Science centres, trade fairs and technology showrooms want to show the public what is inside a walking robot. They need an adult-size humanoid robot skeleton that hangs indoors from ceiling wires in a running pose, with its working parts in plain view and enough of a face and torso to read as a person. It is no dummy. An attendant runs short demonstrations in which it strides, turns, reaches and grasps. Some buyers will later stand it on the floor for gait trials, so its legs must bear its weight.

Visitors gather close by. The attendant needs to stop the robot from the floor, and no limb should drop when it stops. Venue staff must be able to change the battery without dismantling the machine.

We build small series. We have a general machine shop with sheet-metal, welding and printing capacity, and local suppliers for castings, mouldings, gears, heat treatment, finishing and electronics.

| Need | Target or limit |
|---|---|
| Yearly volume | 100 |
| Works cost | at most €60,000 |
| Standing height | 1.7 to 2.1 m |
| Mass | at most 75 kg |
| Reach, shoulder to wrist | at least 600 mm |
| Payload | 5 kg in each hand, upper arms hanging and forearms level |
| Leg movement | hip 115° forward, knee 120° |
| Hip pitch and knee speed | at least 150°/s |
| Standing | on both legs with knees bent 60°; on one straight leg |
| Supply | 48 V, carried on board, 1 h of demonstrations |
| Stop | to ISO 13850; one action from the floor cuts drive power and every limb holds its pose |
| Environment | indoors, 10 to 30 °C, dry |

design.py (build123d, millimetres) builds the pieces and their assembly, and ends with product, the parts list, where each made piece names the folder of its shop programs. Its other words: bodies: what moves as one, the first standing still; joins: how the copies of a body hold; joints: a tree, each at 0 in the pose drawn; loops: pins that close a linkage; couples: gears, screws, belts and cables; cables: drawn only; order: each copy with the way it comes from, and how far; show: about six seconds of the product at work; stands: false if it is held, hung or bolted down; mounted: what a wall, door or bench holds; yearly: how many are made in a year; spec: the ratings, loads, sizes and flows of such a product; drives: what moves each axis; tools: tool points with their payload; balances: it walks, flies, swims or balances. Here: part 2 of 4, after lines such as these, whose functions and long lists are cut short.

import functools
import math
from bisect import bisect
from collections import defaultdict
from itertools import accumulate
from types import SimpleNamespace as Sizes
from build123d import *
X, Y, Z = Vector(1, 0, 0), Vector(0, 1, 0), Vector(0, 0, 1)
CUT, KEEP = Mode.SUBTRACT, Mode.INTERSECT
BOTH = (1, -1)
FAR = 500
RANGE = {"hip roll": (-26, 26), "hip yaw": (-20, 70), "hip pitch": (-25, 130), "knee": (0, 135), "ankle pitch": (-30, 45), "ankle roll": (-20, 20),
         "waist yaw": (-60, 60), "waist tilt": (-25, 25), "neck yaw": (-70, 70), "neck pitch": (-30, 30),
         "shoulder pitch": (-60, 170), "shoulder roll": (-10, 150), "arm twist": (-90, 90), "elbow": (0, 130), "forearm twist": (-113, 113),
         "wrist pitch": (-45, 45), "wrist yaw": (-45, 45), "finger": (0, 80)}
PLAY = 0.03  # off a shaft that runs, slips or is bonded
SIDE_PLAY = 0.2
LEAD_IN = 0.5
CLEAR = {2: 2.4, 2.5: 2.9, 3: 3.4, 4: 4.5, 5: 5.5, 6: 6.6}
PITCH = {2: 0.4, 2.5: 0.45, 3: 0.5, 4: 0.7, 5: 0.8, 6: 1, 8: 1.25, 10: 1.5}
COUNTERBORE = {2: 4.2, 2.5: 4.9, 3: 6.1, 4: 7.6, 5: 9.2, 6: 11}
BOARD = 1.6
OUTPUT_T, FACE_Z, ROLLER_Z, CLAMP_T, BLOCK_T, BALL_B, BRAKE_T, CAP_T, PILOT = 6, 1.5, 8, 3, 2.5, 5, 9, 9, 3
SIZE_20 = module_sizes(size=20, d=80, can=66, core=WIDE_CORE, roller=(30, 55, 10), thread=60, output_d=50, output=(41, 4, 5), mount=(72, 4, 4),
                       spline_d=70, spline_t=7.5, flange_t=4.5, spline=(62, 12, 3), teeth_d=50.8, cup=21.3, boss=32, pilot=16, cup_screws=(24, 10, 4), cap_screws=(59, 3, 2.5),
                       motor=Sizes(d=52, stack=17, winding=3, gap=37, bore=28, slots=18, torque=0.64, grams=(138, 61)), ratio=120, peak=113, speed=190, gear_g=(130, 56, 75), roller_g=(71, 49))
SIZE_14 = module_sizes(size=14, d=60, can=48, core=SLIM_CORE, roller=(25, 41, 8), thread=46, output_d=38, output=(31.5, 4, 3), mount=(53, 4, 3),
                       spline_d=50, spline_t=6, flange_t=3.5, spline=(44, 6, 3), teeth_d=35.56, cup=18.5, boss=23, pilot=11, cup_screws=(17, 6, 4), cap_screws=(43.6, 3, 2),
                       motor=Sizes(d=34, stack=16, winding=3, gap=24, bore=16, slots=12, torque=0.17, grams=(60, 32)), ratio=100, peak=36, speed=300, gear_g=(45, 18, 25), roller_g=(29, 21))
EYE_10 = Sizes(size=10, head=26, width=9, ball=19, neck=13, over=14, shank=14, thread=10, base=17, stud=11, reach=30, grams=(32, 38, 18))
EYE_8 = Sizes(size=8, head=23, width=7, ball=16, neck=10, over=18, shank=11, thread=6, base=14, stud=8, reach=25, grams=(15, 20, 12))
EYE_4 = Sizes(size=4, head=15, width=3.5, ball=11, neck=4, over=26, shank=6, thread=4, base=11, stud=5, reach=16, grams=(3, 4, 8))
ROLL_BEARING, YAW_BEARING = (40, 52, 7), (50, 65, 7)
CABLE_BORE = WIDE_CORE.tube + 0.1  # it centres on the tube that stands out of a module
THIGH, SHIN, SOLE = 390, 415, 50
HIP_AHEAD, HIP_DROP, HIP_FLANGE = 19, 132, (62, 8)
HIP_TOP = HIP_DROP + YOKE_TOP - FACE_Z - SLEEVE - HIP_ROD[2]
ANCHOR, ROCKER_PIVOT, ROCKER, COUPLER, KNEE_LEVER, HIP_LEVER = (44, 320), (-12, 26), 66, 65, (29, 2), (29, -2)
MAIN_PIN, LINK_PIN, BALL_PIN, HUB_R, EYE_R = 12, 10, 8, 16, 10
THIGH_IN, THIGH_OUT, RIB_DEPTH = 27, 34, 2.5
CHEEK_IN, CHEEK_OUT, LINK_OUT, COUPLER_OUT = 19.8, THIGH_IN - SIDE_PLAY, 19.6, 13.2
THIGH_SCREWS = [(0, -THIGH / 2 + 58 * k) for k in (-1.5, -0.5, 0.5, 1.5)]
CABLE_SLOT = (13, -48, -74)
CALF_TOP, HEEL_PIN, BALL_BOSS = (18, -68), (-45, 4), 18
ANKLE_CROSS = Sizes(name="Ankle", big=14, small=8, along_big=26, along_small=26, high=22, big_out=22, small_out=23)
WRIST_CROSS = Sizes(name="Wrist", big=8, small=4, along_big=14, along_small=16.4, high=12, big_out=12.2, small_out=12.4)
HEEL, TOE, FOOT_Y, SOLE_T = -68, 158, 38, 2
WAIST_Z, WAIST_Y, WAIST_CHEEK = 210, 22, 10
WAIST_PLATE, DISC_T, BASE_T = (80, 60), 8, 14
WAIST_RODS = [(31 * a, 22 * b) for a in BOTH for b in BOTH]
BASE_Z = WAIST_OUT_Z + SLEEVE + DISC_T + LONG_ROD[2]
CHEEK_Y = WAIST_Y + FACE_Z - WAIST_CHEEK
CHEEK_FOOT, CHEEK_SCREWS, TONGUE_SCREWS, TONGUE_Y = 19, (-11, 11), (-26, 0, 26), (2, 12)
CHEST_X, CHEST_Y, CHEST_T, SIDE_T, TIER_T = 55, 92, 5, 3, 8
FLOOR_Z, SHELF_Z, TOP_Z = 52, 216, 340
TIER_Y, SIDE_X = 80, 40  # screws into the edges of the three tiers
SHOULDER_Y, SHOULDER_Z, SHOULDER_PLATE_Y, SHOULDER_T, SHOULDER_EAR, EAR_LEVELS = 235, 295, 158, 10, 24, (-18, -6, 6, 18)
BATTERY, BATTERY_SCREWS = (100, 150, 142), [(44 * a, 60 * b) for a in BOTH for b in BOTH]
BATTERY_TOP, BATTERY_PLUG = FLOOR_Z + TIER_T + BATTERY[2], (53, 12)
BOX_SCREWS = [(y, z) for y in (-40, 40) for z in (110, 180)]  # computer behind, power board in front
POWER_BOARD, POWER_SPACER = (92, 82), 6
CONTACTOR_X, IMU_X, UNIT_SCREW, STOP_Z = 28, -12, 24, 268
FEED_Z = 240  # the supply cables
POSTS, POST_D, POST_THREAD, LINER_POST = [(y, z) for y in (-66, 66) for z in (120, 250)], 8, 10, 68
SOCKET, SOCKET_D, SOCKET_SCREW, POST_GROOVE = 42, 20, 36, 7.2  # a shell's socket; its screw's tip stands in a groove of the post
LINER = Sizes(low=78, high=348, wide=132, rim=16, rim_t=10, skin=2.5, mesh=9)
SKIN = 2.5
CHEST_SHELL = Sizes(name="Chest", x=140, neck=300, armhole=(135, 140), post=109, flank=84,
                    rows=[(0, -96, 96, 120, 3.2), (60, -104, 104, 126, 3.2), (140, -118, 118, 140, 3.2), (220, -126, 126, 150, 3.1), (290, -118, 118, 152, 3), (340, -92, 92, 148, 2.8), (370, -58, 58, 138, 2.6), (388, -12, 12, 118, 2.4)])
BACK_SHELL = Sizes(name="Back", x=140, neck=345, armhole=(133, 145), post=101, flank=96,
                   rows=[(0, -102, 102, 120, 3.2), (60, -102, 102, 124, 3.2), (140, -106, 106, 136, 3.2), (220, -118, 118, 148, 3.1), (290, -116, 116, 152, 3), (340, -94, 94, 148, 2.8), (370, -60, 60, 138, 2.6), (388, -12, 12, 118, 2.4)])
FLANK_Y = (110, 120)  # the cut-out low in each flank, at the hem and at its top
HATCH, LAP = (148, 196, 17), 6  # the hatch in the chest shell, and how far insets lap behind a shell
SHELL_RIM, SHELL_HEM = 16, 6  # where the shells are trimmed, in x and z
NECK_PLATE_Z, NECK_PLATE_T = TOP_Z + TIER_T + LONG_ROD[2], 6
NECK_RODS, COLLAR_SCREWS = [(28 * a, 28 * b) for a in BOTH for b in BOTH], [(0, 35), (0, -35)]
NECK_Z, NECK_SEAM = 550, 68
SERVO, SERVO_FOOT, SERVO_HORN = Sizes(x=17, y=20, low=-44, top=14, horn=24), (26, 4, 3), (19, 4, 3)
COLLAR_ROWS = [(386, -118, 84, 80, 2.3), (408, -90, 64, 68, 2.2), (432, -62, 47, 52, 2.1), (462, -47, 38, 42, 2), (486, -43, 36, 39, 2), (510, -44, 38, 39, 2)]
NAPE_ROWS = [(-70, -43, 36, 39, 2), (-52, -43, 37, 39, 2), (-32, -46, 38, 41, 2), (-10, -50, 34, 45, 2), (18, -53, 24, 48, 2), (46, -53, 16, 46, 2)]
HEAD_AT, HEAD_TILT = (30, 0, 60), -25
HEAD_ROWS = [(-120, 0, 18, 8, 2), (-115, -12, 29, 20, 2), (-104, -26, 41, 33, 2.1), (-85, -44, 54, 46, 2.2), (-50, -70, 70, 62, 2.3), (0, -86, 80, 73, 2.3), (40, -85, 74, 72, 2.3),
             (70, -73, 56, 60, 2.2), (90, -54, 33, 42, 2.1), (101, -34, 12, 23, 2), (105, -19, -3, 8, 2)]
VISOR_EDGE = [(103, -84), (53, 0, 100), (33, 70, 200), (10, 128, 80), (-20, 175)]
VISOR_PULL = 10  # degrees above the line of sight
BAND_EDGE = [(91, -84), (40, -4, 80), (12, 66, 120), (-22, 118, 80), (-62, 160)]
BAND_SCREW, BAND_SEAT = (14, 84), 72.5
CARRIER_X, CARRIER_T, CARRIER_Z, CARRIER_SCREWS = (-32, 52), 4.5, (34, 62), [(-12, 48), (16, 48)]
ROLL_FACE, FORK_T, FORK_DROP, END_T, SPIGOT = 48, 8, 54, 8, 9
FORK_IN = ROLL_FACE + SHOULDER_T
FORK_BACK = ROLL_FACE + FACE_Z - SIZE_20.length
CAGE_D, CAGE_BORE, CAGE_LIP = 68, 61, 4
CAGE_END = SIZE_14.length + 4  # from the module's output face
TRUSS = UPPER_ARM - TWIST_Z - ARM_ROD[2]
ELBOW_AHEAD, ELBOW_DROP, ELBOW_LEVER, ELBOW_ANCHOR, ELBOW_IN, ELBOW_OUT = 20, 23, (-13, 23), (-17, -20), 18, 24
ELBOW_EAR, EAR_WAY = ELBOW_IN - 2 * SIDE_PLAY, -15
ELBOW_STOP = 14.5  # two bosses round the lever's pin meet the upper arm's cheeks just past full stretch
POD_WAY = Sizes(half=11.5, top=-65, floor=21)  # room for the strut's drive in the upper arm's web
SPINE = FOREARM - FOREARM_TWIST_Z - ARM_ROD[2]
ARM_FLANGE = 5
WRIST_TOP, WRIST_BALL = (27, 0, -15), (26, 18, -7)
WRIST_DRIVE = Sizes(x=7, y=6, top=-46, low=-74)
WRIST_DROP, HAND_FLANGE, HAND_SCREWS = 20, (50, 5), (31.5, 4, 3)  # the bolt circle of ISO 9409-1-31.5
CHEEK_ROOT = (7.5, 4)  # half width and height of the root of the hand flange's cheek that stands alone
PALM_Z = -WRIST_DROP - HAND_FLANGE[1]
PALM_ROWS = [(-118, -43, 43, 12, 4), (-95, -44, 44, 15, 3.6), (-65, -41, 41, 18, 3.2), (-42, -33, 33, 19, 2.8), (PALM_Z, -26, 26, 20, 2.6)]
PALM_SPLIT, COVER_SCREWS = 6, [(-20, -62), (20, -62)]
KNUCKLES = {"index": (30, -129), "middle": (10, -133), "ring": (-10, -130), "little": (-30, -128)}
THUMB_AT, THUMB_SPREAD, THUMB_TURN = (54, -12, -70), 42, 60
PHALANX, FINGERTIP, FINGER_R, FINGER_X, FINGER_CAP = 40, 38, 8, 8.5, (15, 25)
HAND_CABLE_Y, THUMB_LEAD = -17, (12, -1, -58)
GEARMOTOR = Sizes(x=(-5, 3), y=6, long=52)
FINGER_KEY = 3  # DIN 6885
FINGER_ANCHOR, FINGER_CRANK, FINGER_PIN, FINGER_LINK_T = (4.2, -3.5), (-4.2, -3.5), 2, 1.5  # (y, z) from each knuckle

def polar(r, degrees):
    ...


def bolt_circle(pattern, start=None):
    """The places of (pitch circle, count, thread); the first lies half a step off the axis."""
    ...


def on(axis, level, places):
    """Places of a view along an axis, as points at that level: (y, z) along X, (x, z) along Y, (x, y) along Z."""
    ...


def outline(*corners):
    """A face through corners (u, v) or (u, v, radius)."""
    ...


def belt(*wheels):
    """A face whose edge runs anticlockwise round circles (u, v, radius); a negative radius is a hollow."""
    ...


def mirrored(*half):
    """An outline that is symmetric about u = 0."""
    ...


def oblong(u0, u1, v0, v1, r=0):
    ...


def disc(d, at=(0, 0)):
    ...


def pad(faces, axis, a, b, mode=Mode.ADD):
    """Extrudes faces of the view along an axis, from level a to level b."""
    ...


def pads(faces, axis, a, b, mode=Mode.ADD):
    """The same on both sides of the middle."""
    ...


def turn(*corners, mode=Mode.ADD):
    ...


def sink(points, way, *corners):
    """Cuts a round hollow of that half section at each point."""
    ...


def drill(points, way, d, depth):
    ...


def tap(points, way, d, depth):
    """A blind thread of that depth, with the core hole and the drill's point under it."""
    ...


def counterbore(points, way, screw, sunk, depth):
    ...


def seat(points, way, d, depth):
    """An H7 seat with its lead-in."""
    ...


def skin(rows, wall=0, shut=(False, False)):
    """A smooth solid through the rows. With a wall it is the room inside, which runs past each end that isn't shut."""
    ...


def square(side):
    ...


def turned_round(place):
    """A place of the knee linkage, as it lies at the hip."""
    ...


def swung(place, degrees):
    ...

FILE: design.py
def make_hip_bracket():
    d, thick = HIP_FLANGE
    under, lever, clear = HIP_TOP - thick, turned_round(HIP_LEVER), turned_round(swung(ROCKER_PIVOT, RANGE["hip pitch"][1]))
    with BuildPart() as bracket:
        pad(belt((0, 0, HUB_R), (*clear, -11), (14, under - 12, -12), (d, under, 0), (d, HIP_TOP, 0), (-d, HIP_TOP, 0), (-d, under, 0), (-42, under - 12, -12), (*lever, EYE_R)), Y, -d / 2, d / 2)
        pads(oblong(-FAR, FAR, -FAR, under), Y, CHEEK_OUT, d, CUT)
        pad(mirrored((CHEEK_IN, -FAR), (CHEEK_IN, under - 6)), X, -FAR, FAR, CUT)
        pad(oblong(-FAR, FAR, -FAR, FAR) - disc(d, (-HIP_AHEAD, 0)), Z, under - 12, HIP_TOP, CUT)
        pad(belt((-HIP_AHEAD, 22, 6), (-HIP_AHEAD, 50, 7)), Y, -d, d, CUT)
        screws = [(x - HIP_AHEAD, y) for x, y in bolt_circle(SIZE_20.output)]
        counterbore(on(Z, under - 12, screws), Z, 5, 12, 12 + thick)
        drill([Vector(-HIP_AHEAD, 0, HIP_TOP)], -Z, 20, 2 * thick)
        drill([Y * -d], Y, MAIN_PIN, FAR)
        drill(on(Y, -d, [lever]), Y, LINK_PIN, FAR)
    return bracket.part


# ======== Leg
KNEE = (0, -THIGH)
HIP_ROCKER, KNEE_ROCKER = turned_round(ROCKER_PIVOT), (ROCKER_PIVOT[0], ROCKER_PIVOT[1] - THIGH)
HIP_ANCHOR, KNEE_ANCHOR = turned_round(ANCHOR), (ANCHOR[0], ANCHOR[1] - THIGH)


def make_thigh_half(side):
    """A ribbed plate with half the spine. The two halves meet at y = 0; the one on +y is tapped."""
    twice = lambda wheels: wheels + [(-x, -THIGH - z, r) for x, z, r in wheels]
    plate = belt(*twice([(46 + 30, -150, -46), (*KNEE_ANCHOR, 13), (0, 0, 20), (-58.5, -17, -40), (-8, -58, 24)]))
    ribs = [[(-26, -52, 3.5), (-26, -108, 3.5), (21, -48, 3.5)], [(31, -50, 3.5), (-20, -110, 3.5), (25, -158, 3.5), (31, -108, 20)], [(-27, -110, 3.5), (-25, -218, 3.5), (23, -167, 3.5)]]
    ribs += [[(-x, -THIGH - z, r) for x, z, r in pocket] for pocket in ribs]
    with BuildPart() as half:
        pad(plate, Y, side * THIGH_IN, side * THIGH_OUT)
        pad([outline(*pocket) for pocket in ribs], Y, side * (THIGH_OUT - RIB_DEPTH), side * THIGH_OUT, CUT)
        pad(belt((0, -70, 8), (0, 70 - THIGH, 8)), Y, 0, side * THIGH_IN)
        pad([belt((0, a[1] - 12, 5.5), (0, b[1] + 12, 5.5)) for a, b in zip(THIGH_SCREWS[1:], THIGH_SCREWS)], Y, 0, side * THIGH_IN, CUT)
        x, top, low = CABLE_SLOT
        if side > 0:
            pad([belt((x, top, 3.5), (x, low, 3.5)), belt((-x, -THIGH - top, 3.5), (-x, -THIGH - low, 3.5))], Y, 0, THIGH_OUT, CUT)
        else:
            pad(oblong(-x, x, THIGH_SCREWS[1][1] + 12, THIGH_SCREWS[2][1] - 12), Y, 0, -THIGH_IN, CUT)  # cable way
        pad([disc(17, p) for p in (HIP_ROCKER, KNEE_ROCKER)], Y, side * CHEEK_IN, side * THIGH_IN)
        pad([disc(20, p) for p in (HIP_ANCHOR, KNEE_ANCHOR)], Y, side * (EYE_10.over / 2 + 0.05), side * THIGH_IN)
        seat(on(Y, side * THIGH_OUT, [(0, 0), KNEE]), Y * -side, MAIN_PIN + 2, THIGH_OUT)
        drill(on(Y, 0, [HIP_ROCKER, KNEE_ROCKER, HIP_ANCHOR, KNEE_ANCHOR]), Y * side, LINK_PIN, FAR)
        faces = on(Y, side * THIGH_OUT, THIGH_SCREWS)
        drill(faces, Y * -side, COUNTERBORE[5], THIGH_OUT - 10)
        drill(faces, Y * -side, 5 if side > 0 else CLEAR[5], THIGH_OUT)
    return half.part


def make_link(length, fork_in, fork_out, slot):
    """The rocker or the coupler: a wide hub at the origin and a fork at the far end."""
    with BuildPart() as link:
        pad(belt((0, 0, EYE_R), (length / 2, -57, -50), (length, 0, EYE_R), (length / 2, 57, -50)), Y, -fork_out, fork_out)
        pad(disc(2 * EYE_R), Y, -LINK_OUT, LINK_OUT)
        pad(oblong(length - slot, FAR, -fork_in, fork_in, 5.5), Z, -FAR, FAR, CUT)
        seat([Y * -LINK_OUT], Y, LINK_PIN + 2, FAR)
        drill([Vector(length, -fork_out, 0)], Y, LINK_PIN + 2 * (fork_out < LINK_OUT), FAR)
    return link.part


def make_rocker():
    return make_link(ROCKER, COUPLER_OUT + SIDE_PLAY, LINK_OUT, 42)


def make_coupler():
    return make_link(COUPLER, EYE_10.over / 2 + SIDE_PLAY, COUPLER_OUT, 26)


SHIN_ROWS = [(-432, -22, 22, 26, 4), (-400, -22, 19, 25, 3.5), (-365, -16, 17, 19, 3), (-325, -17, 22, 15, 2.6), (-280, -25, 31, 17, 2.6), (-225, -30, 42, 22, 2.8),
             (-160, -22, 51, 26, 3), (-105, -12, 54, 27, 3), (-65, -14, 52, 29, 3.2), (-32, -26, 56, 32, 4), (18, -32, 58, 33, 4)]


def make_shin():
    """A sculpted beam in front and a thin arch behind it, between the two calf struts."""
    clear = swung(ROCKER_PIVOT, RANGE["knee"][1])
    side_view = belt((0, 0, HUB_R), (*clear, -11), (-3, -62, -6), (-52, -108, -50), (60, -205, 86), (10, -262, 32), (-62, -345, -58), (0, -SHIN, 14), (30, -340, 0), (70, -300, 0), (70, -34, 0), (*KNEE_LEVER, EYE_R))
    hollow = outline((-FAR, -38), (-FAR, -420), (-2, -345, 30), (22, -235, 200), (36, -150, 200), (39, -50, 14), (0, -47))
    with BuildPart() as shin:
        add(skin(SHIN_ROWS))
        pad(side_view, Y, -CHEEK_OUT, CHEEK_OUT, KEEP)
        pads(hollow, Y, BALL_BOSS, FAR, CUT)
        pads(hollow - disc(18, CALF_TOP), Y, 4.5, BALL_BOSS, CUT)
        pad(outline((16, -96, 6), (-17, -205, 70), (-12, -268, 30), (0, -308, 4), (19, -235, 150), (30, -150, 60)), Y, -FAR, FAR, CUT)
        pads(outline((-40, -SHIN - 20), (40, -SHIN - 20), (40, -SHIN + 60), (-40, -SHIN + 60)), Y, ANKLE_CROSS.big_out, FAR, CUT)
        pad(mirrored((CHEEK_IN, 40), (CHEEK_IN, -39, 9)), X, -FAR, FAR, CUT)
        pad(mirrored((ANKLE_CROSS.along_big / 2 + SIDE_PLAY, -FAR), (ANKLE_CROSS.along_big / 2 + SIDE_PLAY, -SHIN + 32, 9)), X, -FAR, FAR, CUT)
        for place, d in (((0, 0), MAIN_PIN), (KNEE_LEVER, LINK_PIN), (CALF_TOP, BALL_PIN), ((0, -SHIN), ANKLE_CROSS.big + 2)):
            drill(on(Y, -50, [place]), Y, d, FAR)
    return shin.part


def make_cross(c):
    """A pin-and-block cross: the small pin, along x, passes through the big one, along y."""
    with BuildPart() as block:
        pad(oblong(-c.along_small / 2, c.along_small / 2, -c.high / 2, c.high / 2, 3), Y, -c.along_big / 2, c.along_big / 2)
        drill([Y * -50], Y, c.big, FAR)
        drill([X * -50], X, c.small, FAR)
    return block.part


def footprint():
    return outline((HEEL - 1, -27, 12), (80, -FOOT_Y, 100), (TOE + 1, -FOOT_Y + 5, 18), (TOE + 1, FOOT_Y - 5, 18), (80, FOOT_Y, 100), (HEEL - 1, 27, 12))


def make_foot():
    low, lug, out = SOLE_T - SOLE, ANKLE_CROSS.along_small / 2 + SIDE_PLAY, ANKLE_CROSS.small_out
    post = (HEEL_PIN[0] - 10, HEEL_PIN[0] + 10, HEEL_PIN[1] + 10)
    side_view = outline((HEEL, low, 3), (-32, low, 6), (-14, low + 12, 12), (22, low + 12, 30), (72, low, 30), (TOE, low, 2), (TOE, low + 6, 3), (out, -9, 4.2), (out, 10), (lug, 10), (lug, -24, 4.2),
                        (-lug, -24, 4.2), (-lug, 10), (-out, 10), (-out, -14, 4.2), (post[1], -14, 4.2), (post[1], post[2], 9.5), (post[0], post[2], 9.5), (post[0], -14, 6), (HEEL, -26, 8))
    windows = [outline((HEEL + 4, low + 4, 4.2), (-34, low + 4, 4.2), (-20, -30, 4.2), (-40, -19, 4.2), (HEEL + 4, -26, 4.2)),
               outline((20, low + 16.5, 4.2), (72, low + 5, 4.2), (20, -12, 4.2)), outline((40, -17.5, 4.2), (76, low + 3.5, 4.2), (TOE - 3, low + 3.5, 4.2))]
    with BuildPart() as foot:
        pad(side_view, Y, -FOOT_Y, FOOT_Y)
        pad(windows, Y, -FOOT_Y, FOOT_Y, CUT)
        pad(footprint(), Z, -FAR, FAR, KEEP)
        pads(outline((-out - 6, 30), (-out - 6, -14), (-19, -14, 3), (-lug - 1, -24, 4.2), (lug + 1, -24, 4.2), (18, -8, 3), (out + 6, -8), (out + 6, 30)), Y, 9, FAR, CUT)
        pads(oblong(HEEL, -out - 6, -14, 30), Y, BALL_BOSS, FAR, CUT)
        drill([X * out], -X, ANKLE_CROSS.small + 2, 2 * out)
        drill(on(Y, -50, [HEEL_PIN]), Y, BALL_PIN, FAR)
    return foot.part


def make_sole(x0, x1):
    with BuildPart() as sole:
        pad(oblong(x0, x1, -25, 25, 9), Z, 0, SOLE_T)
    return sole.part


# ======== Waist
def make_waist_disc():
    with BuildPart() as plate:
        pad(oblong(-WAIST_PLATE[0] / 2, WAIST_PLATE[0] / 2, -WAIST_PLATE[1] / 2, WAIST_PLATE[1] / 2, 9), Z, 0, DISC_T)
        drill([Vector()], Z, 24, FAR)
        drill(on(Z, 0, bolt_circle(SIZE_20.output)), Z, CLEAR[5], FAR)
        drill(on(Z, 0, WAIST_RODS), Z, 5, FAR)
    return plate.part


def make_waist_base():
    """Its notches key the feet of the two cheeks against the tilt torque."""
    notch = CHEEK_FOOT + PLAY
    with BuildPart() as base:
        pad(oblong(-WAIST_PLATE[0] / 2, WAIST_PLATE[0] / 2, -WAIST_PLATE[1] / 2, WAIST_PLATE[1] / 2, 9), Z, 0, BASE_T)
        pad([oblong(-notch, notch, side * CHEEK_Y, side * 60) for side in BOTH], Z, 0, BASE_T, CUT)
        pad([belt((a * (notch - 1.8), b * (CHEEK_Y + 1.9), 2.7), (a * (notch - 1.2), b * (CHEEK_Y + 1), 2.7)) for a in BOTH for b in BOTH], Z, 0, BASE_T, CUT)  # corner reliefs
        drill([Vector(x, 0, 0) for x in (-27, 0, 27)], Z, 11, FAR)
        drill(on(Z, 0, WAIST_RODS), Z, CLEAR[5], FAR)
        drill([Vector(x, -CHEEK_Y, BASE_T / 2) for x in CHEEK_SCREWS], Y, 6, 2 * CHEEK_Y)
    return base.part


def make_waist_cheek():
    foot = BASE_Z - WAIST_Z
    with BuildPart() as cheek:
        pad(belt((0, 0, 42), (-CHEEK_FOOT - 20, foot + 22, -20), (-CHEEK_FOOT, foot, 0), (CHEEK_FOOT, foot, 0), (CHEEK_FOOT + 20, foot + 22, -20)), Y, CHEEK_Y, CHEEK_Y + WAIST_CHEEK)
        pad(belt((-7, -46, 6), (7, -46, 6)), Y, 0, FAR, CUT)
        drill([Vector()], Y, SIZE_20.output_d + 2, FAR)
        counterbore(on(Y, CHEEK_Y, bolt_circle(SIZE_20.mount)), Y, 4, 4.2, FAR)
        drill([Vector(x, 0, foot + BASE_T / 2) for x in CHEEK_SCREWS], Y, CLEAR[6], FAR)
    return cheek.part


def make_chest_tongue():
    with BuildPart() as tongue:
        pad(belt((0, 0, 27), (35, FLOOR_Z - 10, 0), (35, FLOOR_Z, 0), (-35, FLOOR_Z, 0), (-35, FLOOR_Z - 10, 0)), Y, *TONGUE_Y)
        pad(disc(SIZE_20.output_d), Y, TONGUE_Y[1], WAIST_Y)
        pad(oblong(-40, 40, -6, 6), Y, 0, TONGUE_Y[0] + 4, CUT)  # cable way
        drill([Vector()], Y, 18, TONGUE_Y[1])
        drill([Vector()], Y, CABLE_BORE, FAR)
        counterbore(on(Y, TONGUE_Y[0], bolt_circle(SIZE_20.output)), Y, 5, 6, FAR)
        tap([Vector(x, sum(TONGUE_Y) / 2, FLOOR_Z) for x in TONGUE_SCREWS], -Z, 5, 10)
    return tongue.part


# ======== Chest
def tier(low, half, edge_screws):
    """One of the three level plates, tapped in its front and rear edges."""
    pad(oblong(-CHEST_X, CHEST_X, -half, half), Z, low, low + TIER_T)
    for side in BOTH:
        tap([Vector(side * CHEST_X, y, low + TIER_T / 2) for y in edge_screws], X * -side, 4, 8)


def side_screws(side, levels=(FLOOR_Z, SHELF_Z), out=0):
    return [Vector(x, side * (CHEST_Y + out), z + TIER_T / 2) for x in (-SIDE_X + 12, SIDE_X - 12) for z in levels]


def make_chest_floor():
    with BuildPart() as plate:
        tier(FLOOR_Z, CHEST_Y, (-TIER_Y, TIER_Y))
        for side in BOTH:
            pad(oblong(-28, 28, side * 24, side * 76, 8), Z, 0, FAR, CUT)
            tap(side_screws(side, [FLOOR_Z]), Y * -side, 4, 8)
            counterbore([Vector(x, side * sum(TONGUE_Y) / 2, FLOOR_Z + TIER_T) for x in TONGUE_SCREWS], -Z, 5, 5.1, TIER_T)
        drill(on(Z, 0, BATTERY_SCREWS), Z, CLEAR[5], FAR)
    return plate.part


def make_chest_shelf():
    with BuildPart() as plate:
        tier(SHELF_Z, CHEST_Y, (-TIER_Y, TIER_Y))
        for side in BOTH:
            pad(oblong(-28, 28, side * 34, side * 76, 8), Z, 0, FAR, CUT)
            tap(side_screws(side, [SHELF_Z]), Y * -side, 4, 8)
        drill([Vector(x, side * UNIT_SCREW, 0) for x in (CONTACTOR_X, IMU_X) for side in BOTH], Z, 4, FAR)
    return plate.part


def make_chest_top():
    with BuildPart() as plate:
        tier(TOP_Z, CHEST_Y, (-TIER_Y, TIER_Y))
        pad([oblong(-38, 38, side * 42, side * 84, 10) for side in BOTH], Z, 0, FAR, CUT)
        drill([Vector()], Z, SIZE_14.d + 4, FAR)
        counterbore(on(Z, TOP_Z, NECK_RODS), Z, 5, 1.8, TIER_T)
    return plate.part


FRAME_SCREWS = [(side * TIER_Y, z + TIER_T / 2) for side in BOTH for z in (FLOOR_Z, SHELF_Z, TOP_Z)]
EAR_SCREWS = [(side * (SHOULDER_PLATE_Y + SHOULDER_T / 2), SHOULDER_Z + up) for side in BOTH for up in EAR_LEVELS]


def make_chest_plate():
    """The openwork front and rear of the chest frame, in the flat."""
    top, tip = TOP_Z + TIER_T, SHOULDER_PLATE_Y + SHOULDER_T
    half_windows = [[(50, 132, 4), (82, 132, 4), (82, 208, 4), (50, 208, 4)], [(8, 68, 4), (82, 68, 4), (82, 108, 4), (52, 102, 4), (8, 102, 4)],
                    [(24, 262, 4), (74, 262, 4), (74, 333, 4), (24, 333, 4)], [(86, 251, 4), (150, 287, 4), (150, 305, 4), (86, 335, 4)]]
    with BuildPart() as plate:
        pad(mirrored((CHEST_Y, FLOOR_Z - 2, 3), (CHEST_Y, 240, 20), (tip, SHOULDER_Z - SHOULDER_EAR, 3), (tip, SHOULDER_Z + SHOULDER_EAR, 3), (CHEST_Y, top + 2, 20)), Z, 0, CHEST_T)
        pad([outline(*[(side * u, v, r) for u, v, r in w]) for w in half_windows for side in BOTH] + [oblong(-30, 30, 118, 208, 6), belt((-12, FEED_Z - 2, 8), (12, FEED_Z - 2, 8))], Z, 0, CHEST_T, CUT)
        drill([Vector(0, STOP_Z)], Z, 22.3, FAR)  # IEC 60947-5-1 panel hole
        drill(on(Z, 0, FRAME_SCREWS), Z, CLEAR[4], FAR)
        drill(on(Z, 0, EAR_SCREWS + POSTS), Z, CLEAR[5], FAR)
        drill(on(Z, 0, BOX_SCREWS), Z, 3, FAR)
    return plate.part


def make_chest_side():
    with BuildPart() as plate:
        pad(oblong(-CHEST_X - CHEST_T, CHEST_X + CHEST_T, FLOOR_Z - 2, SHELF_Z + TIER_T + 2, 8), Z, 0, SIDE_T)
        pad([outline((-50, 118, 4), (50, 118, 4), (50, 211, 18), (-50, 211, 18)), oblong(-50, -6, 66, 82, 5), oblong(6, 50, 66, 82, 5)], Z, 0, SIDE_T, CUT)
        pad([belt((x, 92, 2.5), (x, 108, 2.5)) for x in range(-45, 46, 9)], Z, 0, SIDE_T, CUT)  # grille
        drill([Vector(p.X, p.Z) for p in side_screws(1)], Z, CLEAR[4], FAR)
    return plate.part


def make_shoulder_plate():
    ear = SHOULDER_EAR
    with BuildPart() as plate:
        pad(belt((CHEST_X, -ear, 0), (CHEST_X, ear, 0), (0, 0, 43), (-CHEST_X, ear, 0), (-CHEST_X, -ear, 0), (0, 0, 43)), Z, 0, SHOULDER_T)
        drill([Vector()], Z, SIZE_20.output_d + 2, FAR)
        counterbore(on(Z, SHOULDER_T, bolt_circle(SIZE_20.mount)), -Z, 4, 4.2, FAR)
        for side in BOTH:
            tap([Vector(side * CHEST_X, up, SHOULDER_T / 2) for up in EAR_LEVELS], X * -side, 5, 12)
    return plate.part


def make_battery():
    """It stands on the chest's floor, and slides out sideways when a side plate is off"""
    floor, (y, high) = FLOOR_Z + TIER_T, BATTERY_PLUG
    with BuildPart() as pack:
        pad(oblong(-BATTERY[0] / 2, BATTERY[0] / 2, -BATTERY[1] / 2, BATTERY[1] / 2, 8), Z, floor, BATTERY_TOP)
        drill(on(Z, floor, BATTERY_SCREWS), Z, 5, 10)
        pad(oblong(-10, 10, y - 9, y + 9, 2), Z, BATTERY_TOP, BATTERY_TOP + high)  # keyed socket
    return pack.part


def make_computer():
    with BuildPart() as box:
        pad(oblong(-46, 46, 104, 186, 4), Z, 0, 3)
        pad(oblong(-34, 34, 92, 200, 4), Z, 0, 26)
        pad([oblong(u - 1, u + 1, 98, 194) for u in range(-28, 29, 8)], Z, 26, 34)
        drill(on(Z, 0, BOX_SCREWS), Z, CLEAR[3], FAR)
    return box.part


def make_power_board():
    with BuildPart() as board:
        pad(oblong(-POWER_BOARD[0] / 2, POWER_BOARD[0] / 2, BOX_MIDDLE - POWER_BOARD[1] / 2, BOX_MIDDLE + POWER_BOARD[1] / 2), Z, 0, BOARD)
        drill(on(Z, 0, BOX_SCREWS), Z, 3.2, FAR)
    return board.part


BOX_MIDDLE = (BOX_SCREWS[0][1] + BOX_SCREWS[1][1]) / 2


def make_footed_unit(d, high):
    """The contactor or the inertial unit"""
    with BuildPart() as unit:
        pad(belt((0, UNIT_SCREW, 6), (0, -UNIT_SCREW, 6)), Z, 0, 3)
        pad(disc(d), Z, 0, high)
        drill([Vector(0, side * UNIT_SCREW) for side in BOTH], Z, CLEAR[4], FAR)
    return unit.part


def make_stop_button():
    with BuildPart() as button:
        turn((0, -26), (20, -26), (20, -12), (22, -12), (22, 0), (28, 0), (28, 6, 1), (18, 6), (18, 16), (40, 16), (40, 32, 5), (0, 32))
    return button.part


def make_liner(side):
    """Half a rimmed lattice panel, flat where its posts hold it and swept back at the flank."""
    def sheet(thick):
        bend = [(0, -1), (0, 100, 50), (-54, LINER.wide + 10)]
        pad(outline(*[(x, side * y, *r) for x, y, *r in bend], (thick * 1.6 - 54, side * (LINER.wide + 10)), (thick, side * (100 + thick * 0.45), 50 + thick), (thick, -side)), Z, LINER.low, LINER.high)

    edge = lambda inset, start: outline(*[(side * y, z, r) for y, z, r in ((start, LINER.low + inset, 0), (LINER.wide - 14 - inset, LINER.low + inset, 56 - inset),
                                                                         (LINER.wide - inset, LINER.high - inset, 72 - inset), (start, LINER.high - inset, 0))])
    posts = [(y, z) for y, z in POSTS if y * side > 0]
    mesh = [(side * (12 + LINER.mesh * (i + j % 2 / 2)), LINER.low + 24 + LINER.mesh * j) for i in range(11) for j in range(18)]
    field = edge(LINER.rim + 4, 6)
    with BuildPart() as rim:
        sheet(LINER.rim_t)
        pad(edge(0, 0.2), X, -FAR, FAR, KEEP)
    with BuildPart() as hollow:
        sheet(2 * LINER.rim_t)
        pad(edge(LINER.rim, 5), X, -FAR, FAR, KEEP)
    with BuildPart() as liner:
        add(rim.part)
        add(Pos(LINER.skin, 0, 0) * hollow.part, mode=CUT)
        diamonds = [outline((y - 3.2, z), (y, z - 4.5), (y + 3.2, z), (y, z + 4.5)) for y, z in mesh if field.is_inside((y, z)) and all(math.dist((y, z), p) > 10 for p in posts)]
        pad(diamonds + [oblong(side * 14, side * 58, 268, 322, 18)], X, -FAR, FAR, CUT)
        drill(on(X, 0, posts), X, CLEAR[5], FAR)
    return liner.part


@functools.cache
def shell_body(name, wall):
    return skin((CHEST_SHELL if name == "Chest" else BACK_SHELL).rows, wall, (False, True))


def hatch(more):
    return belt((0, HATCH[0], HATCH[2] + more), (0, HATCH[1], HATCH[2] + more))


def shell_trim(s):
    """The room that a shell keeps: all but armholes, flanks, neck and hatch."""
    y, low = s.armhole
    with BuildPart() as kept:
        pad(mirrored((FLANK_Y[0], SHELL_HEM), (FLANK_Y[1], s.flank, 10.5), (y + 15, s.flank), (y + 15, low), (y, low, 10.5), (y, 390), (76, 390), (70, s.neck, min(56, 388 - s.neck))), X, SHELL_RIM, 130)
        if s is CHEST_SHELL:
            pad(hatch(0), X, 0, FAR, CUT)
    return kept.part


def make_shell(s):
    kept = shell_trim(s)
    with BuildPart() as shell:
        add(shell_body(s.name, 0))
        add(shell_body(s.name, SKIN), mode=CUT)
        add(kept, mode=KEEP)
    return shell.part


def make_flank_panel(s, side):
    """The sunken panel low in a shell's flank, glued behind its cut-out."""
    corners = [(FLANK_Y[0] - LAP, SHELL_HEM, 0), (FLANK_Y[1] - LAP, s.flank + LAP, 10), (FAR, s.flank + LAP, 0), (FAR, SHELL_HEM, 0)]
    with BuildPart() as panel:
        pad(outline(*[(side * y, z, r) for y, z, r in corners]), X, SHELL_RIM, FAR)
        add(shell_body(s.name, SKIN + 0.1), mode=KEEP)
        add(shell_body(s.name, 2 * SKIN), mode=CUT)
    return panel.part


def make_hatch():
    with BuildPart() as rebate:
        pad(hatch(2 * LAP) - hatch(-0.8), X, 0, FAR)
        add(shell_body("Chest", SKIN + 0.1), mode=CUT)
    with BuildPart() as lid:
        pad(hatch(LAP), X, 0, FAR)
        add(shell_body("Chest", 0), mode=KEEP)
        add(shell_body("Chest", 2 * SKIN), mode=CUT)
        add(rebate.part, mode=CUT)
    return lid.part


def socket_screw_way(y, z):
    """A driver reaches the lower sockets from under the hem, and the upper ones through the armholes."""
    return -Z if z < SHELF_Z else Y * math.copysign(1, y)


def make_shell_bridge(s, z):
    """A rib glued across the inside of a shell, with sockets for two posts"""
    floor = CHEST_X + CHEST_T + LINER_POST + LINER.skin + s.post - s.x
    posts = [(y, z) for y, level in POSTS if level == z]
    with BuildPart() as bridge:
        pad([disc(SOCKET_D, p) for p in posts], X, floor - SOCKET, 200)
        pad(oblong(posts[0][0], posts[1][0], z - 2, z + 2), X, floor, 200)
        add(shell_body(s.name, SKIN + 0.1), mode=KEEP)
        drill(on(X, floor, posts), -X, POST_D + 0.3, SOCKET)
        for y, _ in posts:
            drill([Vector(floor - SOCKET_SCREW, y, z)], socket_screw_way(y, z), 2.2, 12)
    return bridge.part


# ======== Neck and head
def make_neck_plate():
    with BuildPart() as plate:
        pad(oblong(-34, 34, -40, 40, 12), Z, 0, NECK_PLATE_T)
        drill([Vector()], Z, SIZE_14.output_d + 2, FAR)
        counterbore(on(Z, NECK_PLATE_T, bolt_circle(SIZE_14.mount)), -Z, 3, 3.1, FAR)
        drill(on(Z, 0, NECK_RODS), Z, 5, FAR)
        drill(on(Z, 0, COLLAR_SCREWS), Z, CLEAR[3], FAR)
    return plate.part


NECK_POST = NECK_Z + SERVO.low - NECK_PLATE_Z - FACE_Z


def make_neck_post():
    with BuildPart() as post:
        turn((10, 0, 0.3), (SIZE_14.output_d, 0, 0.3), (SIZE_14.output_d, 5, 0.3), (15, 5), (15, NECK_POST - 4), (32, NECK_POST - 4), (32, NECK_POST, 0.3), (10, NECK_POST, 0.3))
        drill(on(Z, 0, bolt_circle(SIZE_14.output)), Z, CLEAR[3], 5)
        drill(on(Z, NECK_POST, bolt_circle(SERVO_FOOT)), -Z, CLEAR[3], 4)
        drill([Vector(0, 8, NECK_POST - 22)], -Y, 8, 8)  # cable
    return post.part


def make_servo_case():
    with BuildPart() as case:
        pad(outline((-SERVO.x, SERVO.low, 2), (SERVO.x, SERVO.low, 2), (SERVO.x, SERVO.top, 8), (-SERVO.x, SERVO.top, 8)), Y, -SERVO.y, SERVO.y)
        sink([Y * -SERVO.y], Y, (0, 0), (10, 0), (10, 6), (14, 6), (14, 9), (0, 9))
        drill(on(Z, SERVO.low, bolt_circle(SERVO_FOOT)), Z, 3, 7)
    return case.part

def make_servo_horn():
    with BuildPart() as horn:
        pad(disc(26), Y, -SERVO.horn, -SERVO.y - 0.1)
        pad(disc(9.95), Y, -SERVO.horn, 8.9 - SERVO.y)
        pad(disc(13.8), Y, 6.1 - SERVO.y, 8.9 - SERVO.y)
        drill(on(Y, -SERVO.horn, bolt_circle(SERVO_HORN)), Y, 3, 4)
    return horn.part


def make_head_carrier():
    (back, front), out = CARRIER_X, -SERVO.horn - CARRIER_T
    with BuildPart() as carrier:
        pad(belt((0, 0, 14), (front, CARRIER_Z[0], 0), (front, CARRIER_Z[1], 0), (back, CARRIER_Z[1], 0), (back, CARRIER_Z[0], 0)), Y, out, -SERVO.horn)
        pad([oblong(back, back + CARRIER_T, *CARRIER_Z), oblong(front - CARRIER_T, front, CARRIER_Z[0], CARRIER_Z[0] + 9)], Y, -SERVO.horn, 22)
        pad(outline((2, 18, 6), (40, 38, 4), (40, 55, 4), (-22, 55, 4), (-22, 38, 4)), Y, out, -SERVO.horn, CUT)
        drill(on(Y, out, bolt_circle(SERVO_HORN)), Y, CLEAR[3], CARRIER_T)
        drill(on(X, back, CARRIER_SCREWS), X, CLEAR[3], CARRIER_T)
        drill(on(X, front, CAMERA_SCREWS), -X, 3, CARRIER_T)
    return carrier.part


CAMERA_SCREWS = [(y, CARRIER_Z[0] + 4.5) for y in (-15, 15)]


def make_camera():
    front = CARRIER_X[1]
    with BuildPart() as camera:
        pad(oblong(-40, 40, 43, 66, 9), X, front, front + 22)
        pad(oblong(-21, 21, CARRIER_Z[0], 44), X, front, front + 4)
        drill(on(X, front + 22, [(-26, 54), (0, 54), (26, 54)]), -X, 10, 1)
        drill(on(X, front, CAMERA_SCREWS), X, CLEAR[3], 4)
    return camera.part


def make_collar():
    top = NECK_PLATE_Z + NECK_PLATE_T
    with BuildPart() as ribs:
        pad([oblong(-FAR, FAR, -3, 3), oblong(-5, 5, -FAR, FAR)], Z, top, top + 9)
        add(skin(COLLAR_ROWS, SKIN / 2), mode=KEEP)
        drill([Vector()], Z, 60, FAR)
    with BuildPart() as collar:
        add(skin(COLLAR_ROWS))
        add(skin(COLLAR_ROWS, SKIN), mode=CUT)
        add(ribs.part)
        with Locations((0, 0, NECK_Z)):
            Sphere(NECK_SEAM + 1.5, mode=CUT)  # the seam on which the head turns and nods
        drill(on(Z, top, COLLAR_SCREWS), Z, 2.2, 8)
    return collar.part


@functools.cache
def head_body(wall):
    return Pos(HEAD_AT) * Rot(0, HEAD_TILT, 0) * skin(HEAD_ROWS, wall, (True, True))


def behind(edge, gap):
    return outline(*[(x - gap, *rest) for x, *rest in edge], (-FAR, edge[-1][1]), (-FAR, edge[0][1]))


def make_skull():
    with BuildPart() as fittings:
        pad([disc(9, p) for p in CARRIER_SCREWS], X, -FAR, CARRIER_X[0])
        pads(oblong(BAND_SCREW[0] - 36, BAND_SCREW[0] - 24, BAND_SCREW[1] - 6, BAND_SCREW[1] + 6), Y, 58, FAR)
        add(head_body(SKIN / 2), mode=KEEP)
    with BuildPart() as tabs:
        pads(oblong(BAND_SCREW[0] - 32, BAND_SCREW[0] + 4, BAND_SCREW[1] - 5, BAND_SCREW[1] + 5), Y, 60, FAR)
        add(head_body(SKIN + 0.9), mode=KEEP)
    with BuildPart() as below:
        pad(disc(140), Z, -90, -40)
        Sphere(NECK_SEAM, mode=CUT)
    with BuildPart() as skull:
        add(head_body(0))
        add(skin(NAPE_ROWS))
        add(head_body(SKIN), mode=CUT)
        add(skin(NAPE_ROWS, SKIN), mode=CUT)
        pad(behind(BAND_EDGE, 0.3), Y, -FAR, FAR, KEEP)
        add(below.part, mode=CUT)
        pad(oblong(15, FAR, -FAR, -12), Y, -FAR, FAR, CUT)  # throat
        add(fittings.part)
        add(tabs.part)
        drill(on(X, CARRIER_X[0], CARRIER_SCREWS), -X, 2.2, 10)
        drill(on(Y, -100, [BAND_SCREW]), Y, 2.2, FAR)
    return skull.part


def make_head_band():
    with BuildPart() as band:
        add(head_body(0))
        add(head_body(SKIN), mode=CUT)
        pad(behind(VISOR_EDGE, 0.05), Y, -FAR, FAR, KEEP)
        pad(behind(BAND_EDGE, 0), Y, -FAR, FAR, CUT)
        pad(belt((0, 0, 30), (40, 0, 22)), Z, -FAR, -14, CUT)  # throat
        drill([Vector()], on(Y, 0, [swung((0, -1), RANGE["neck pitch"][1])])[0], 79, FAR)  # room for the collar at a full nod
        drill(on(Y, -100, [BAND_SCREW]), Y, CLEAR[3], FAR)
        pads(disc(6.5, BAND_SCREW), Y, BAND_SEAT, FAR, CUT)
    return band.part


def visor_body(wall):
    return Rot(0, VISOR_PULL, 0) * head_body(wall)


def make_visor():
    """Drawn with x the way that it leaves its forming tool."""
    with BuildPart() as visor:
        add(visor_body(0))
        add(visor_body(SKIN), mode=CUT)
        pad(Rot(0, 0, -VISOR_PULL) * behind(VISOR_EDGE, 0), Y, -FAR, FAR, CUT)
    return visor.part


# ======== Arm
BRACKET_Y = SHOULDER_Y - SHOULDER_PLATE_Y - FACE_Z  # from the shoulder's centre to the pitch module's output


def make_shoulder_bracket():
    """Turns on the pitch module, on +y, and holds the roll module in a cradle."""
    face = BRACKET_Y - 20
    with BuildPart() as bracket:
        pad(outline((FORK_IN, -FAR), (FORK_IN, face + 10, 8), (-FAR, face + 10), (-FAR, face), (27, face, 6), (ROLL_FACE - 8, 42, 6), (ROLL_FACE - 8, -FAR)), Z, -50, 50)
        pad(belt((0, 0, 44), (face + 12, -27, 0), (face + 12, 27, 0)), X, -FAR, FAR, KEEP)
        pad(belt((0, 0, 27), (ROLL_FACE, -50, 0), (FAR, -50, 0), (FAR, 50, 0), (ROLL_FACE, 50, 0)), Y, -FAR, FAR, KEEP)
        pad(disc(SIZE_20.output_d), Y, face + 10, BRACKET_Y)
        drill([X * ROLL_FACE], -X, SIZE_20.d + 0.2, 40)
        drill([X * FORK_IN], -X, SIZE_20.output_d + 2, 20)
        counterbore(on(X, FORK_IN, bolt_circle(SIZE_20.mount)), -X, 4, 4.2, SHOULDER_T)
        counterbore(on(Y, face, bolt_circle(SIZE_20.output)), Y, 5, 6, 20)
        drill([Y * face], Y, CABLE_BORE, 20)
    return bracket.part


CAGE_SCREWS = bolt_circle((CAGE_D, 4), 0)


def cage_plug(top):
    """The spigot under an end that closes a cage from above, for four radial screws, and the bore through both."""
    pad(disc(CAGE_BORE - 0.1), Z, top - END_T - SPIGOT, top - END_T)
    drill([Z * (top - END_T - SPIGOT)], Z, 42, SPIGOT + 3)
    drill([Z * top], -Z, 12, END_T)
    for x, y in CAGE_SCREWS:
        drill([Vector(x, y, top - END_T - SPIGOT / 2)], Vector(-x, -y), 4, 15)


FORK_FRONT = FORK_IN + 1
FORK_SCREWS = [(y, -FORK_DROP - END_T / 2) for y in (-12, 12)]


def make_shoulder_fork():
    low = -FORK_DROP - END_T
    with BuildPart() as fork:
        pad(outline((FORK_BACK + 7, low), (FORK_FRONT + FORK_T, low, 10), (FORK_FRONT + FORK_T, 40), (FORK_FRONT, 40), (FORK_FRONT, -FORK_DROP, 6), (FORK_BACK + 7, -FORK_DROP)), Y, -40, 40)
        pad(outline((-FAR, -19), (-44, -19, 10), (-16, -34.5, 30), (20, -34.5, 30), (42, -27, 20), (FAR, -27), (FAR, 27), (42, 27, 20), (20, 34.5, 30), (-16, 34.5, 30), (-44, 19, 10), (-FAR, 19)), Z, -FAR, FAR, KEEP)
        pad(oblong(-40, 40, 0, 50) - disc(54), X, 0, FAR, CUT)
        pad(disc(SIZE_20.output_d), X, ROLL_FACE + FACE_Z, FORK_FRONT)
        pad(oblong(-15, 15, 3 - FORK_DROP, -33, 5.5), X, FORK_FRONT - 7, FAR, CUT)
        cage_plug(-FORK_DROP)
        tap(on(X, FORK_BACK + 7, FORK_SCREWS), X, 4, 9)
        drill([X * (FORK_FRONT + FORK_T)], -X, 28, 12)
        drill([Vector()], X, CABLE_BORE, FAR)
        counterbore(on(X, FORK_FRONT + FORK_T, bolt_circle(SIZE_20.output)), -X, 5, 3.5, 20)
    return fork.part


def make_fork_ring():
    """The rear arm of the shoulder fork, on a support bearing round the roll module's cap."""
    low, back = -FORK_DROP - END_T, FORK_BACK - 1
    with BuildPart() as ring:
        pad(belt((0, 0, 37), (-31, -48, -12), (-19, low, 0), (19, low, 0), (31, -48, -12)), X, back, FORK_BACK + 7)
        seat([X * (FORK_BACK + 7)], -X, *YAW_BEARING[1:])
        drill([X * back], X, YAW_BEARING[1] - 4, 10)
        drill(on(X, back, FORK_SCREWS), X, CLEAR[4], 10)
    return ring.part


def make_cage():
    """A windowed sleeve round a small module, drawn in that module's place."""
    front, mid = FACE_Z - CAGE_LIP, CAGE_END / 2 - 4
    with BuildPart() as cage:
        turn((SIZE_14.output_d + 6, front, LEAD_IN), (CAGE_D, front, 2), (CAGE_D, CAGE_END, LEAD_IN), (CAGE_BORE, CAGE_END, LEAD_IN), (CAGE_BORE, FACE_Z), (SIZE_14.output_d + 6, FACE_Z))
        pad(oblong(-21, 21, mid - 34, mid + 34, 10), X, -FAR, FAR, CUT)
        pad([outline((-19, mid - 36, 3.5), (19, mid - 36, 3.5), (19, mid - 4, 3.5)), outline((-19, mid - 29, 3.5), (17, mid, 3.5), (-19, mid + 29, 3.5)),
             outline((-19, mid + 36, 3.5), (19, mid + 4, 3.5), (19, mid + 36, 3.5))], Y, -FAR, FAR, CUT)
        drill(on(Z, front, bolt_circle(SIZE_14.mount)), Z, CLEAR[3], CAGE_LIP)
        for x, y in CAGE_SCREWS:
            drill([Vector(x, y, CAGE_END - SPIGOT / 2)], Vector(-x, -y), CLEAR[4], 6)
    return cage.part


TRUSS_ROWS = [(-TRUSS - 14, -8, 38, 27, 4), (-TRUSS + 20, -14, 33, 27, 4), (-TRUSS + 60, -34, 30, 27, 3.4), (-80, -44, 29, 28, 3.2), (-40, -42, 26, 28, 3), (-14, -35, 27, 30, 2.3), (0, -32, 30, 31, 2)]
LAST_WINDOW = ((-3, -103), (19, -120), (3, -130))  # it leaves the rear chord whole where the flank narrows to the elbow


def make_upper_arm():
    """A sculpted channel round the elbow strut, with a truss cut in each flank."""
    elbow = (ELBOW_AHEAD, -TRUSS)
    side_view = belt((*elbow, 10), (60, -TRUSS + 135, 0), (60, 10, 0), (-60, 10, 0), (-60, -7, 0), (-36, -13, -6), (*ELBOW_ANCHOR, 11), (-30, -52, -20), (8, -TRUSS + 74, 18), (4, -TRUSS + 24, -11))
    triangles = [((x0, z + 15), (x1, z), (x0, z - 15)) for z, (x0, x1) in zip(range(-52, -100, -22), [(16, -6), (-3, 19)] * 2)]
    windows = [outline(*[(*corner, 2.7) for corner in corners]) for corners in (*triangles, LAST_WINDOW)]
    with BuildPart() as arm:
        add(skin(TRUSS_ROWS))
        pad(side_view, Y, -FAR, FAR, KEEP)
        pads(oblong(-FAR, FAR, -FAR, -TRUSS + 22), Y, ELBOW_OUT, FAR, CUT)
        boss = EYE_8.over / 2 + 0.1
        pad(mirrored((21.5, -31, 8.5), (21.5, -TRUSS + 50, 20), (ELBOW_IN, -TRUSS + 36, 20), (ELBOW_IN, -FAR)), X, -FAR, 19, CUT)
        pad(mirrored((POD_WAY.half, POD_WAY.top, 8.5), (POD_WAY.half, -FAR)), X, 0, POD_WAY.floor, CUT)
        pad(mirrored((12, -TRUSS + 100, 9), (ELBOW_IN, -TRUSS + 50, 30), (ELBOW_IN, -FAR)), X, 0, FAR, CUT)
        pad(windows + [oblong(-7.5, 11, -33, -ARM_FLANGE, 4.2)], Y, -FAR, FAR, CUT)
        pad(oblong(-boss, boss, -38, -ARM_FLANGE, 4.2), X, -FAR, FAR, CUT)
        drill(on(Y, -50, [elbow]), Y, BALL_PIN + 2, FAR)
        drill(on(Y, -50, [ELBOW_ANCHOR]), Y, BALL_PIN, FAR)
        pads(disc(16, ELBOW_ANCHOR), Y, ELBOW_EAR, FAR, CUT)
        drill([Vector()], -Z, 8, ARM_FLANGE)
        drill(on(Z, 0, bolt_circle(SIZE_14.output, 0)), -Z, CLEAR[3], ARM_FLANGE)
    return arm.part


def make_elbow_lug():
    """Closes the forearm cage; its origin lies on the forearm's axis, level with the elbow."""
    pivot, lever = (ELBOW_AHEAD, 0), (ELBOW_AHEAD + ELBOW_LEVER[0], ELBOW_LEVER[1])
    with BuildPart() as lug:
        pad(disc(CAGE_D), Z, -ELBOW_DROP - END_T, -ELBOW_DROP)
        ear = belt((*pivot, 9), (*lever, 8.5), (-24, 9 - ELBOW_DROP, -9), (-26, -ELBOW_DROP, 0), (-26, -ELBOW_DROP - 1, 0), (ELBOW_AHEAD + 9, -ELBOW_DROP - 1, 0))
        pads(ear, Y, EYE_8.over / 2 + 0.1, ELBOW_EAR)
        pads(disc(ELBOW_STOP, lever), Y, ELBOW_EAR, ELBOW_OUT + SIDE_PLAY)
        cage_plug(-ELBOW_DROP)
        drill(on(Y, -50, [pivot, lever]), Y, BALL_PIN, FAR)
        drill([Vector(-3, 0, EAR_WAY)], Y, 8.5, FAR)
    return lug.part


def make_forearm_spine():
    c, top = WRIST_CROSS, WRIST_TOP
    boss, slot = top[0] - EYE_4.over / 2, WRIST_DRIVE.y + SIDE_PLAY / 2
    with BuildPart() as spine:
        pad(mirrored((28, 0), (28, -ARM_FLANGE), (boss, -ARM_FLANGE), (boss, top[2] - 7, 3), (6, top[2] - 16, 8), (3.5, -SPINE + 26, 8), (c.big_out, -SPINE + 13, 5), (c.big_out, -SPINE - 9)), Y, -28, 28)
        pad(belt((0, -SPINE, 7.5), (50, -SPINE + 26, -42.5), (25, -ARM_FLANGE - 3, -3), (28, -ARM_FLANGE, 0), (28, 0, 0), (-28, 0, 0), (-28, -ARM_FLANGE, 0), (-25, -ARM_FLANGE - 3, -3), (-50, -SPINE + 26, -42.5)), X, -FAR, FAR, KEEP)
        pad(disc(50), Z, -FAR, FAR, KEEP)
        pad(mirrored((c.along_big / 2 + SIDE_PLAY, -FAR), (c.along_big / 2 + SIDE_PLAY, -SPINE + 14, 3.2)), Y, -FAR, FAR, CUT)
        pad(mirrored((4.5, -SPINE + 48, 4.2), (slot, WRIST_DRIVE.low - 2, 10), (slot, -32, 2.6)), X, -FAR, FAR, CUT)
        drill([Vector(-50, 0, -SPINE)], X, c.big + 2, FAR)
        drill([Vector(-50, top[1], top[2])], X, EYE_4.thread, FAR)
        pads([oblong(side * 5.5, side * FAR, -SPINE / 2, -ARM_FLANGE, 2.7) for side in BOTH], X, 8, FAR, CUT)
        drill(on(Z, 0, bolt_circle(SIZE_14.output)), -Z, CLEAR[3], ARM_FLANGE)
        drill([Vector()], -Z, 6.5, 36)
    return spine.part


def make_wrist_drive():
    with BuildPart() as module:
        pad(oblong(-WRIST_DRIVE.x, WRIST_DRIVE.x, -WRIST_DRIVE.y, WRIST_DRIVE.y, 1), Z, WRIST_DRIVE.low, WRIST_DRIVE.top)
    return module.part


def make_hand_flange():
    c = WRIST_CROSS
    inner = c.along_small / 2 + SIDE_PLAY
    with BuildPart() as flange:
        pad(disc(HAND_FLANGE[0]), Z, PALM_Z, -WRIST_DROP)
        cheek = belt((0, 0, 5), (-5, -WRIST_DROP, 0), (5, -WRIST_DROP, 0))
        pad(cheek, Y, -inner, -inner - 4)
        pad(cheek, Y, inner, inner + 4)
        pad(mirrored((CHEEK_ROOT[0], -WRIST_DROP), (CHEEK_ROOT[0], CHEEK_ROOT[1] - WRIST_DROP), (5, 0)), Y, -inner, -inner - 4)
        boss = WRIST_BALL[0] - EYE_4.over / 2
        pad(mirrored((5, inner), (5, WRIST_BALL[1] - 4, 4.2), (boss, WRIST_BALL[1] - 4), (boss, WRIST_BALL[1] + 4)), Z, -WRIST_DROP, WRIST_BALL[2] + 2.6)
        pad([oblong(side * 7.5, side * boss, WRIST_BALL[1] - 4, WRIST_BALL[1] + 4) for side in BOTH], Z, -WRIST_DROP, WRIST_BALL[2] + 4)
        pad(disc(HAND_FLANGE[0]), Z, PALM_Z, 10, KEEP)
        drill([Y * -50], Y, c.small + 1.5, FAR)
        drill([Vector(-50, *WRIST_BALL[1:])], X, EYE_4.thread, FAR)
        drill(on(Z, PALM_Z, PALM_SCREWS), Z, CLEAR[3], HAND_FLANGE[1])
        drill([Vector(0, HAND_CABLE_Y, PALM_Z)], Z, 9, HAND_FLANGE[1])
    return flange.part


# ======== Hand: its back is on +y, and the thumb on +x or -x
PALM_SCREWS = [polar(HAND_SCREWS[0] / 2, a) for a in (15, 165, 225, 315)]


def digit_places(thumb):
    places = {name: Pos(thumb * x, 0, z) for name, (x, z) in KNUCKLES.items()}
    return places | {"thumb": Pos(thumb * THUMB_AT[0], *THUMB_AT[1:]) * Rot(0, -thumb * THUMB_SPREAD, 0) * Rot(0, 0, -thumb * THUMB_TURN)}


def thumb_lead(thumb):
    """From the hand driver to the thumb's motor"""
    return Vector(thumb * THUMB_LEAD[0], *THUMB_LEAD[1:]), (digit_places(thumb)["thumb"] * Pos(-1, 0, 34)).position


@functools.cache
def palm_body():
    return skin(PALM_ROWS)


def make_palm(thumb):
    places = digit_places(thumb)
    with BuildPart() as socket:
        pad(oblong(GEARMOTOR.x[0] - 0.1, GEARMOTOR.x[1] + 0.1, -GEARMOTOR.y - 0.1, GEARMOTOR.y + 0.1), Z, 0, GEARMOTOR.long)
        pad(disc(2 * FINGER_R + 3), X, -FINGER_X - 1, FINGER_X + 1)
    with BuildPart() as palm:
        add(palm_body())
        add(places["thumb"] * skin([(10, -10, 9, 10, 2.4), (22, -13, 13, 14, 2.2), (38, -13, 13, 14, 2.2), (55, -8, 7, 9, 2.4)]))  # ball of the thumb
        pad(oblong(-FAR, FAR, -FAR, PALM_Z - 8), Y, PALM_SPLIT, FAR, CUT)
        pad(disc(FAR), Z, PALM_Z, 0, CUT)
        add([place * socket.part for place in places.values()], mode=CUT)
        pad(oblong(-14, 14, -76, -44, 3), Y, -4, PALM_SPLIT, CUT)
        drill([Vector(0, HAND_CABLE_Y - 2, PALM_Z + 3)], Vector(0, 2, -3), 5, 34)
        start, end = thumb_lead(thumb)
        drill([start], end - start, 3, (end - start).length)
        drill(on(Z, PALM_Z, PALM_SCREWS), -Z, 2.2, 9)
        drill(on(Y, PALM_SPLIT, COVER_SCREWS), -Y, 2.2, 9)
    return palm.part


def make_hand_back():
    with BuildPart() as cover:
        add(palm_body())
        pad(oblong(-FAR, FAR, -FAR, PALM_Z - 8.3), Y, PALM_SPLIT, FAR, KEEP)
        pad(mirrored((35, -108, 4), (35, -72, 4), (12, -62, 4), (12, -42, 4)), Y, PALM_SPLIT, PALM_SPLIT + 3.5, CUT)  # room for the motors' leads
        counterbore(on(Y, PALM_SPLIT + 24, COVER_SCREWS), -Y, 3, 21, 24)
    return cover.part


def make_hand_driver():
    with BuildPart() as module:
        pad(oblong(-12, 12, -74, -48, 2), Y, -4, 3)
    return module.part


def make_gearmotor_case():
    g = GEARMOTOR
    with BuildPart() as case:
        pad([oblong(-g.y, g.y, 0, g.long), disc(2 * FINGER_R - 1)], X, *g.x)
        sink([X * g.x[0]], X, (0, 0), (6.05, 0), (6.05, 2), (11, 2), (11, 6), (6.05, 6), (6.05, 8), (0, 8))
        pad(disc(FINGER_PIN, FINGER_ANCHOR), X, g.x[1], g.x[1] + 2)
    return case.part


def make_gearmotor_wheel():
    with BuildPart() as wheel:
        pad(disc(6), X, GEARMOTOR.x[0], GEARMOTOR.x[1])
        pad(disc(10.8), X, GEARMOTOR.x[0] + 2.05, GEARMOTOR.x[0] + 5.95)
        pad(square(FINGER_KEY + PLAY), X, -20, 20, CUT)
    return wheel.part


def make_phalanx():
    slot = GEARMOTOR.x[0] - 0.3
    with BuildPart() as link:
        pad(belt((0, 0, FINGER_R), (0, -PHALANX, FINGER_R)), X, -FINGER_X, FINGER_X)
        fillet(link.faces().filter_by(Axis.X).edges(), 2)
        pad([outline((-12, 12), (-12, -12), (12, -8), (12, 12)), outline((-12, 16 - PHALANX), (-12, -FAR), (12, -FAR), (12, 7 - PHALANX))], X, slot, -slot, CUT)
        pad(oblong(-6.9, FAR, -PHALANX, 0), X, GEARMOTOR.x[1] - 0.2, -slot, CUT)
        pad(oblong(-FAR, FAR, -(PHALANX + FINGER_CAP[1]) / 2 - 0.2, (FINGER_CAP[1] - PHALANX) / 2 + 0.2), Y, FINGER_R - 1.5, FAR, CUT)
        pad(square(FINGER_KEY + 0.1), X, -20, 20, CUT)
        drill([Vector(-20, 0, -PHALANX)], X, FINGER_PIN + 0.1, FAR)
    return link.part


def make_fingertip():
    with BuildPart() as tip:
        add(skin([(-FINGERTIP, -3, 3, 2.5, 2), (2 - FINGERTIP, -5.5, 5.5, 4.5, 2.2), (8 - FINGERTIP, -7.5, 7.5, 6.5, 2.6), (-10, -FINGER_X, FINGER_X, FINGER_R, 3.2)]))
        pad(belt((0, 0, FINGER_R - 0.5), (0, -11, 5)), X, *GEARMOTOR.x)
        drill(on(X, -20, [FINGER_CRANK]), X, FINGER_PIN + 0.1, FAR)
        pad(oblong(-FAR, FAR, -FAR, -12), Y, 4, FAR, CUT)
        drill([X * -20], X, FINGER_PIN + 0.3, FAR)
    return tip.part


def make_finger_cap():
    """The light plate on the back of each finger link."""
    with BuildPart() as cap:
        pad(oblong(-FINGER_CAP[0] / 2, FINGER_CAP[0] / 2, -FINGER_CAP[1] / 2, FINGER_CAP[1] / 2, 5), Y, 0, 3)
        fillet(cap.faces().sort_by(Axis.Y)[-1].edges(), 2)
    return cap.part


FINGER_LINK = math.dist(FINGER_ANCHOR, (FINGER_CRANK[0], FINGER_CRANK[1] - PHALANX))


def make_finger_link():
    with BuildPart() as link:
        pad(belt((0, 0, 2.4), (4, -4.3, -3), (FINGER_LINK - 4, -4.3, -3), (FINGER_LINK, 0, 2.4), (FINGER_LINK - 4, 4.3, -3), (4, 4.3, -3)), Z, 0, FINGER_LINK_T)
        drill([Vector(), X * FINGER_LINK], Z, FINGER_PIN + 0.2, FAR)
    return link.part


# ======== Parts list
PIECES, MAKERS = {}, {}
BRIGHT, BLACK, STEEL = "clear anodised aluminium", "black anodised aluminium", "bright steel"
AL6061, AL7075, STAINLESS, ALLOY = "aluminium 6061-T6", "aluminium 7075-T6", "stainless steel 303", "alloy steel 42CrMo4"


def listed(name, entry, maker, *sizes):
    PIECES.setdefault(name, entry)
    MAKERS.setdefault(name, functools.partial(maker, *sizes))
    return name


def made(name, material, finish, maker, *sizes, **more):
    return listed(name, {"folder": name.lower().replace(" ", "_").replace(".", "_"), "material": material, "finish": finish, **more}, maker, *sizes)


def bought(name, sold_as, material, finish, grams, maker, *sizes, **more):
    return listed(name, {"bought": sold_as, "material": material, "finish": finish, "grams": round(grams, 2), **more}, maker, *sizes)


def thread(male, d, a, b, pitch=None):
    a, b = (p if isinstance(p, Vector) else Z * p for p in (a, b))
    return {"male": male, "d": d, "pitch": pitch or PITCH[d], "from": list(a), "to": list(b)}


def ring_grams(bore, d, high, density=7.6):
    return density * math.pi / 4000 * (d * d - bore * bore) * high


# ======== Putting it together
PLACES, BODIES = defaultdict(list), defaultdict(list, pelvis=[])
JOINS, JOINTS, LOOPS, COUPLES, DRIVES, TOOLS, CABLES = [], [], [], [], [], [], []
FRAMES, PLUGS = {}, {}


def spot(frame, point=Vector()):
    return (frame * Pos(point)).position


def heading(frame, way):
    return spot(frame, way) - frame.position


def xyz(v, digits=4):
    return [round(c, digits) for c in v]


def aimed(at, z, x=None):
    return Plane(origin=at, x_dir=x, z_dir=z).location


def via(body, *corners, frame=None):
    return [(body, spot(frame or FRAMES[body], Vector(c))) for c in corners]


def put(piece, body, place):
    PLACES[piece].append(place)
    BODIES[body].append(copy := f"{piece}-{len(PLACES[piece])}")
    return copy
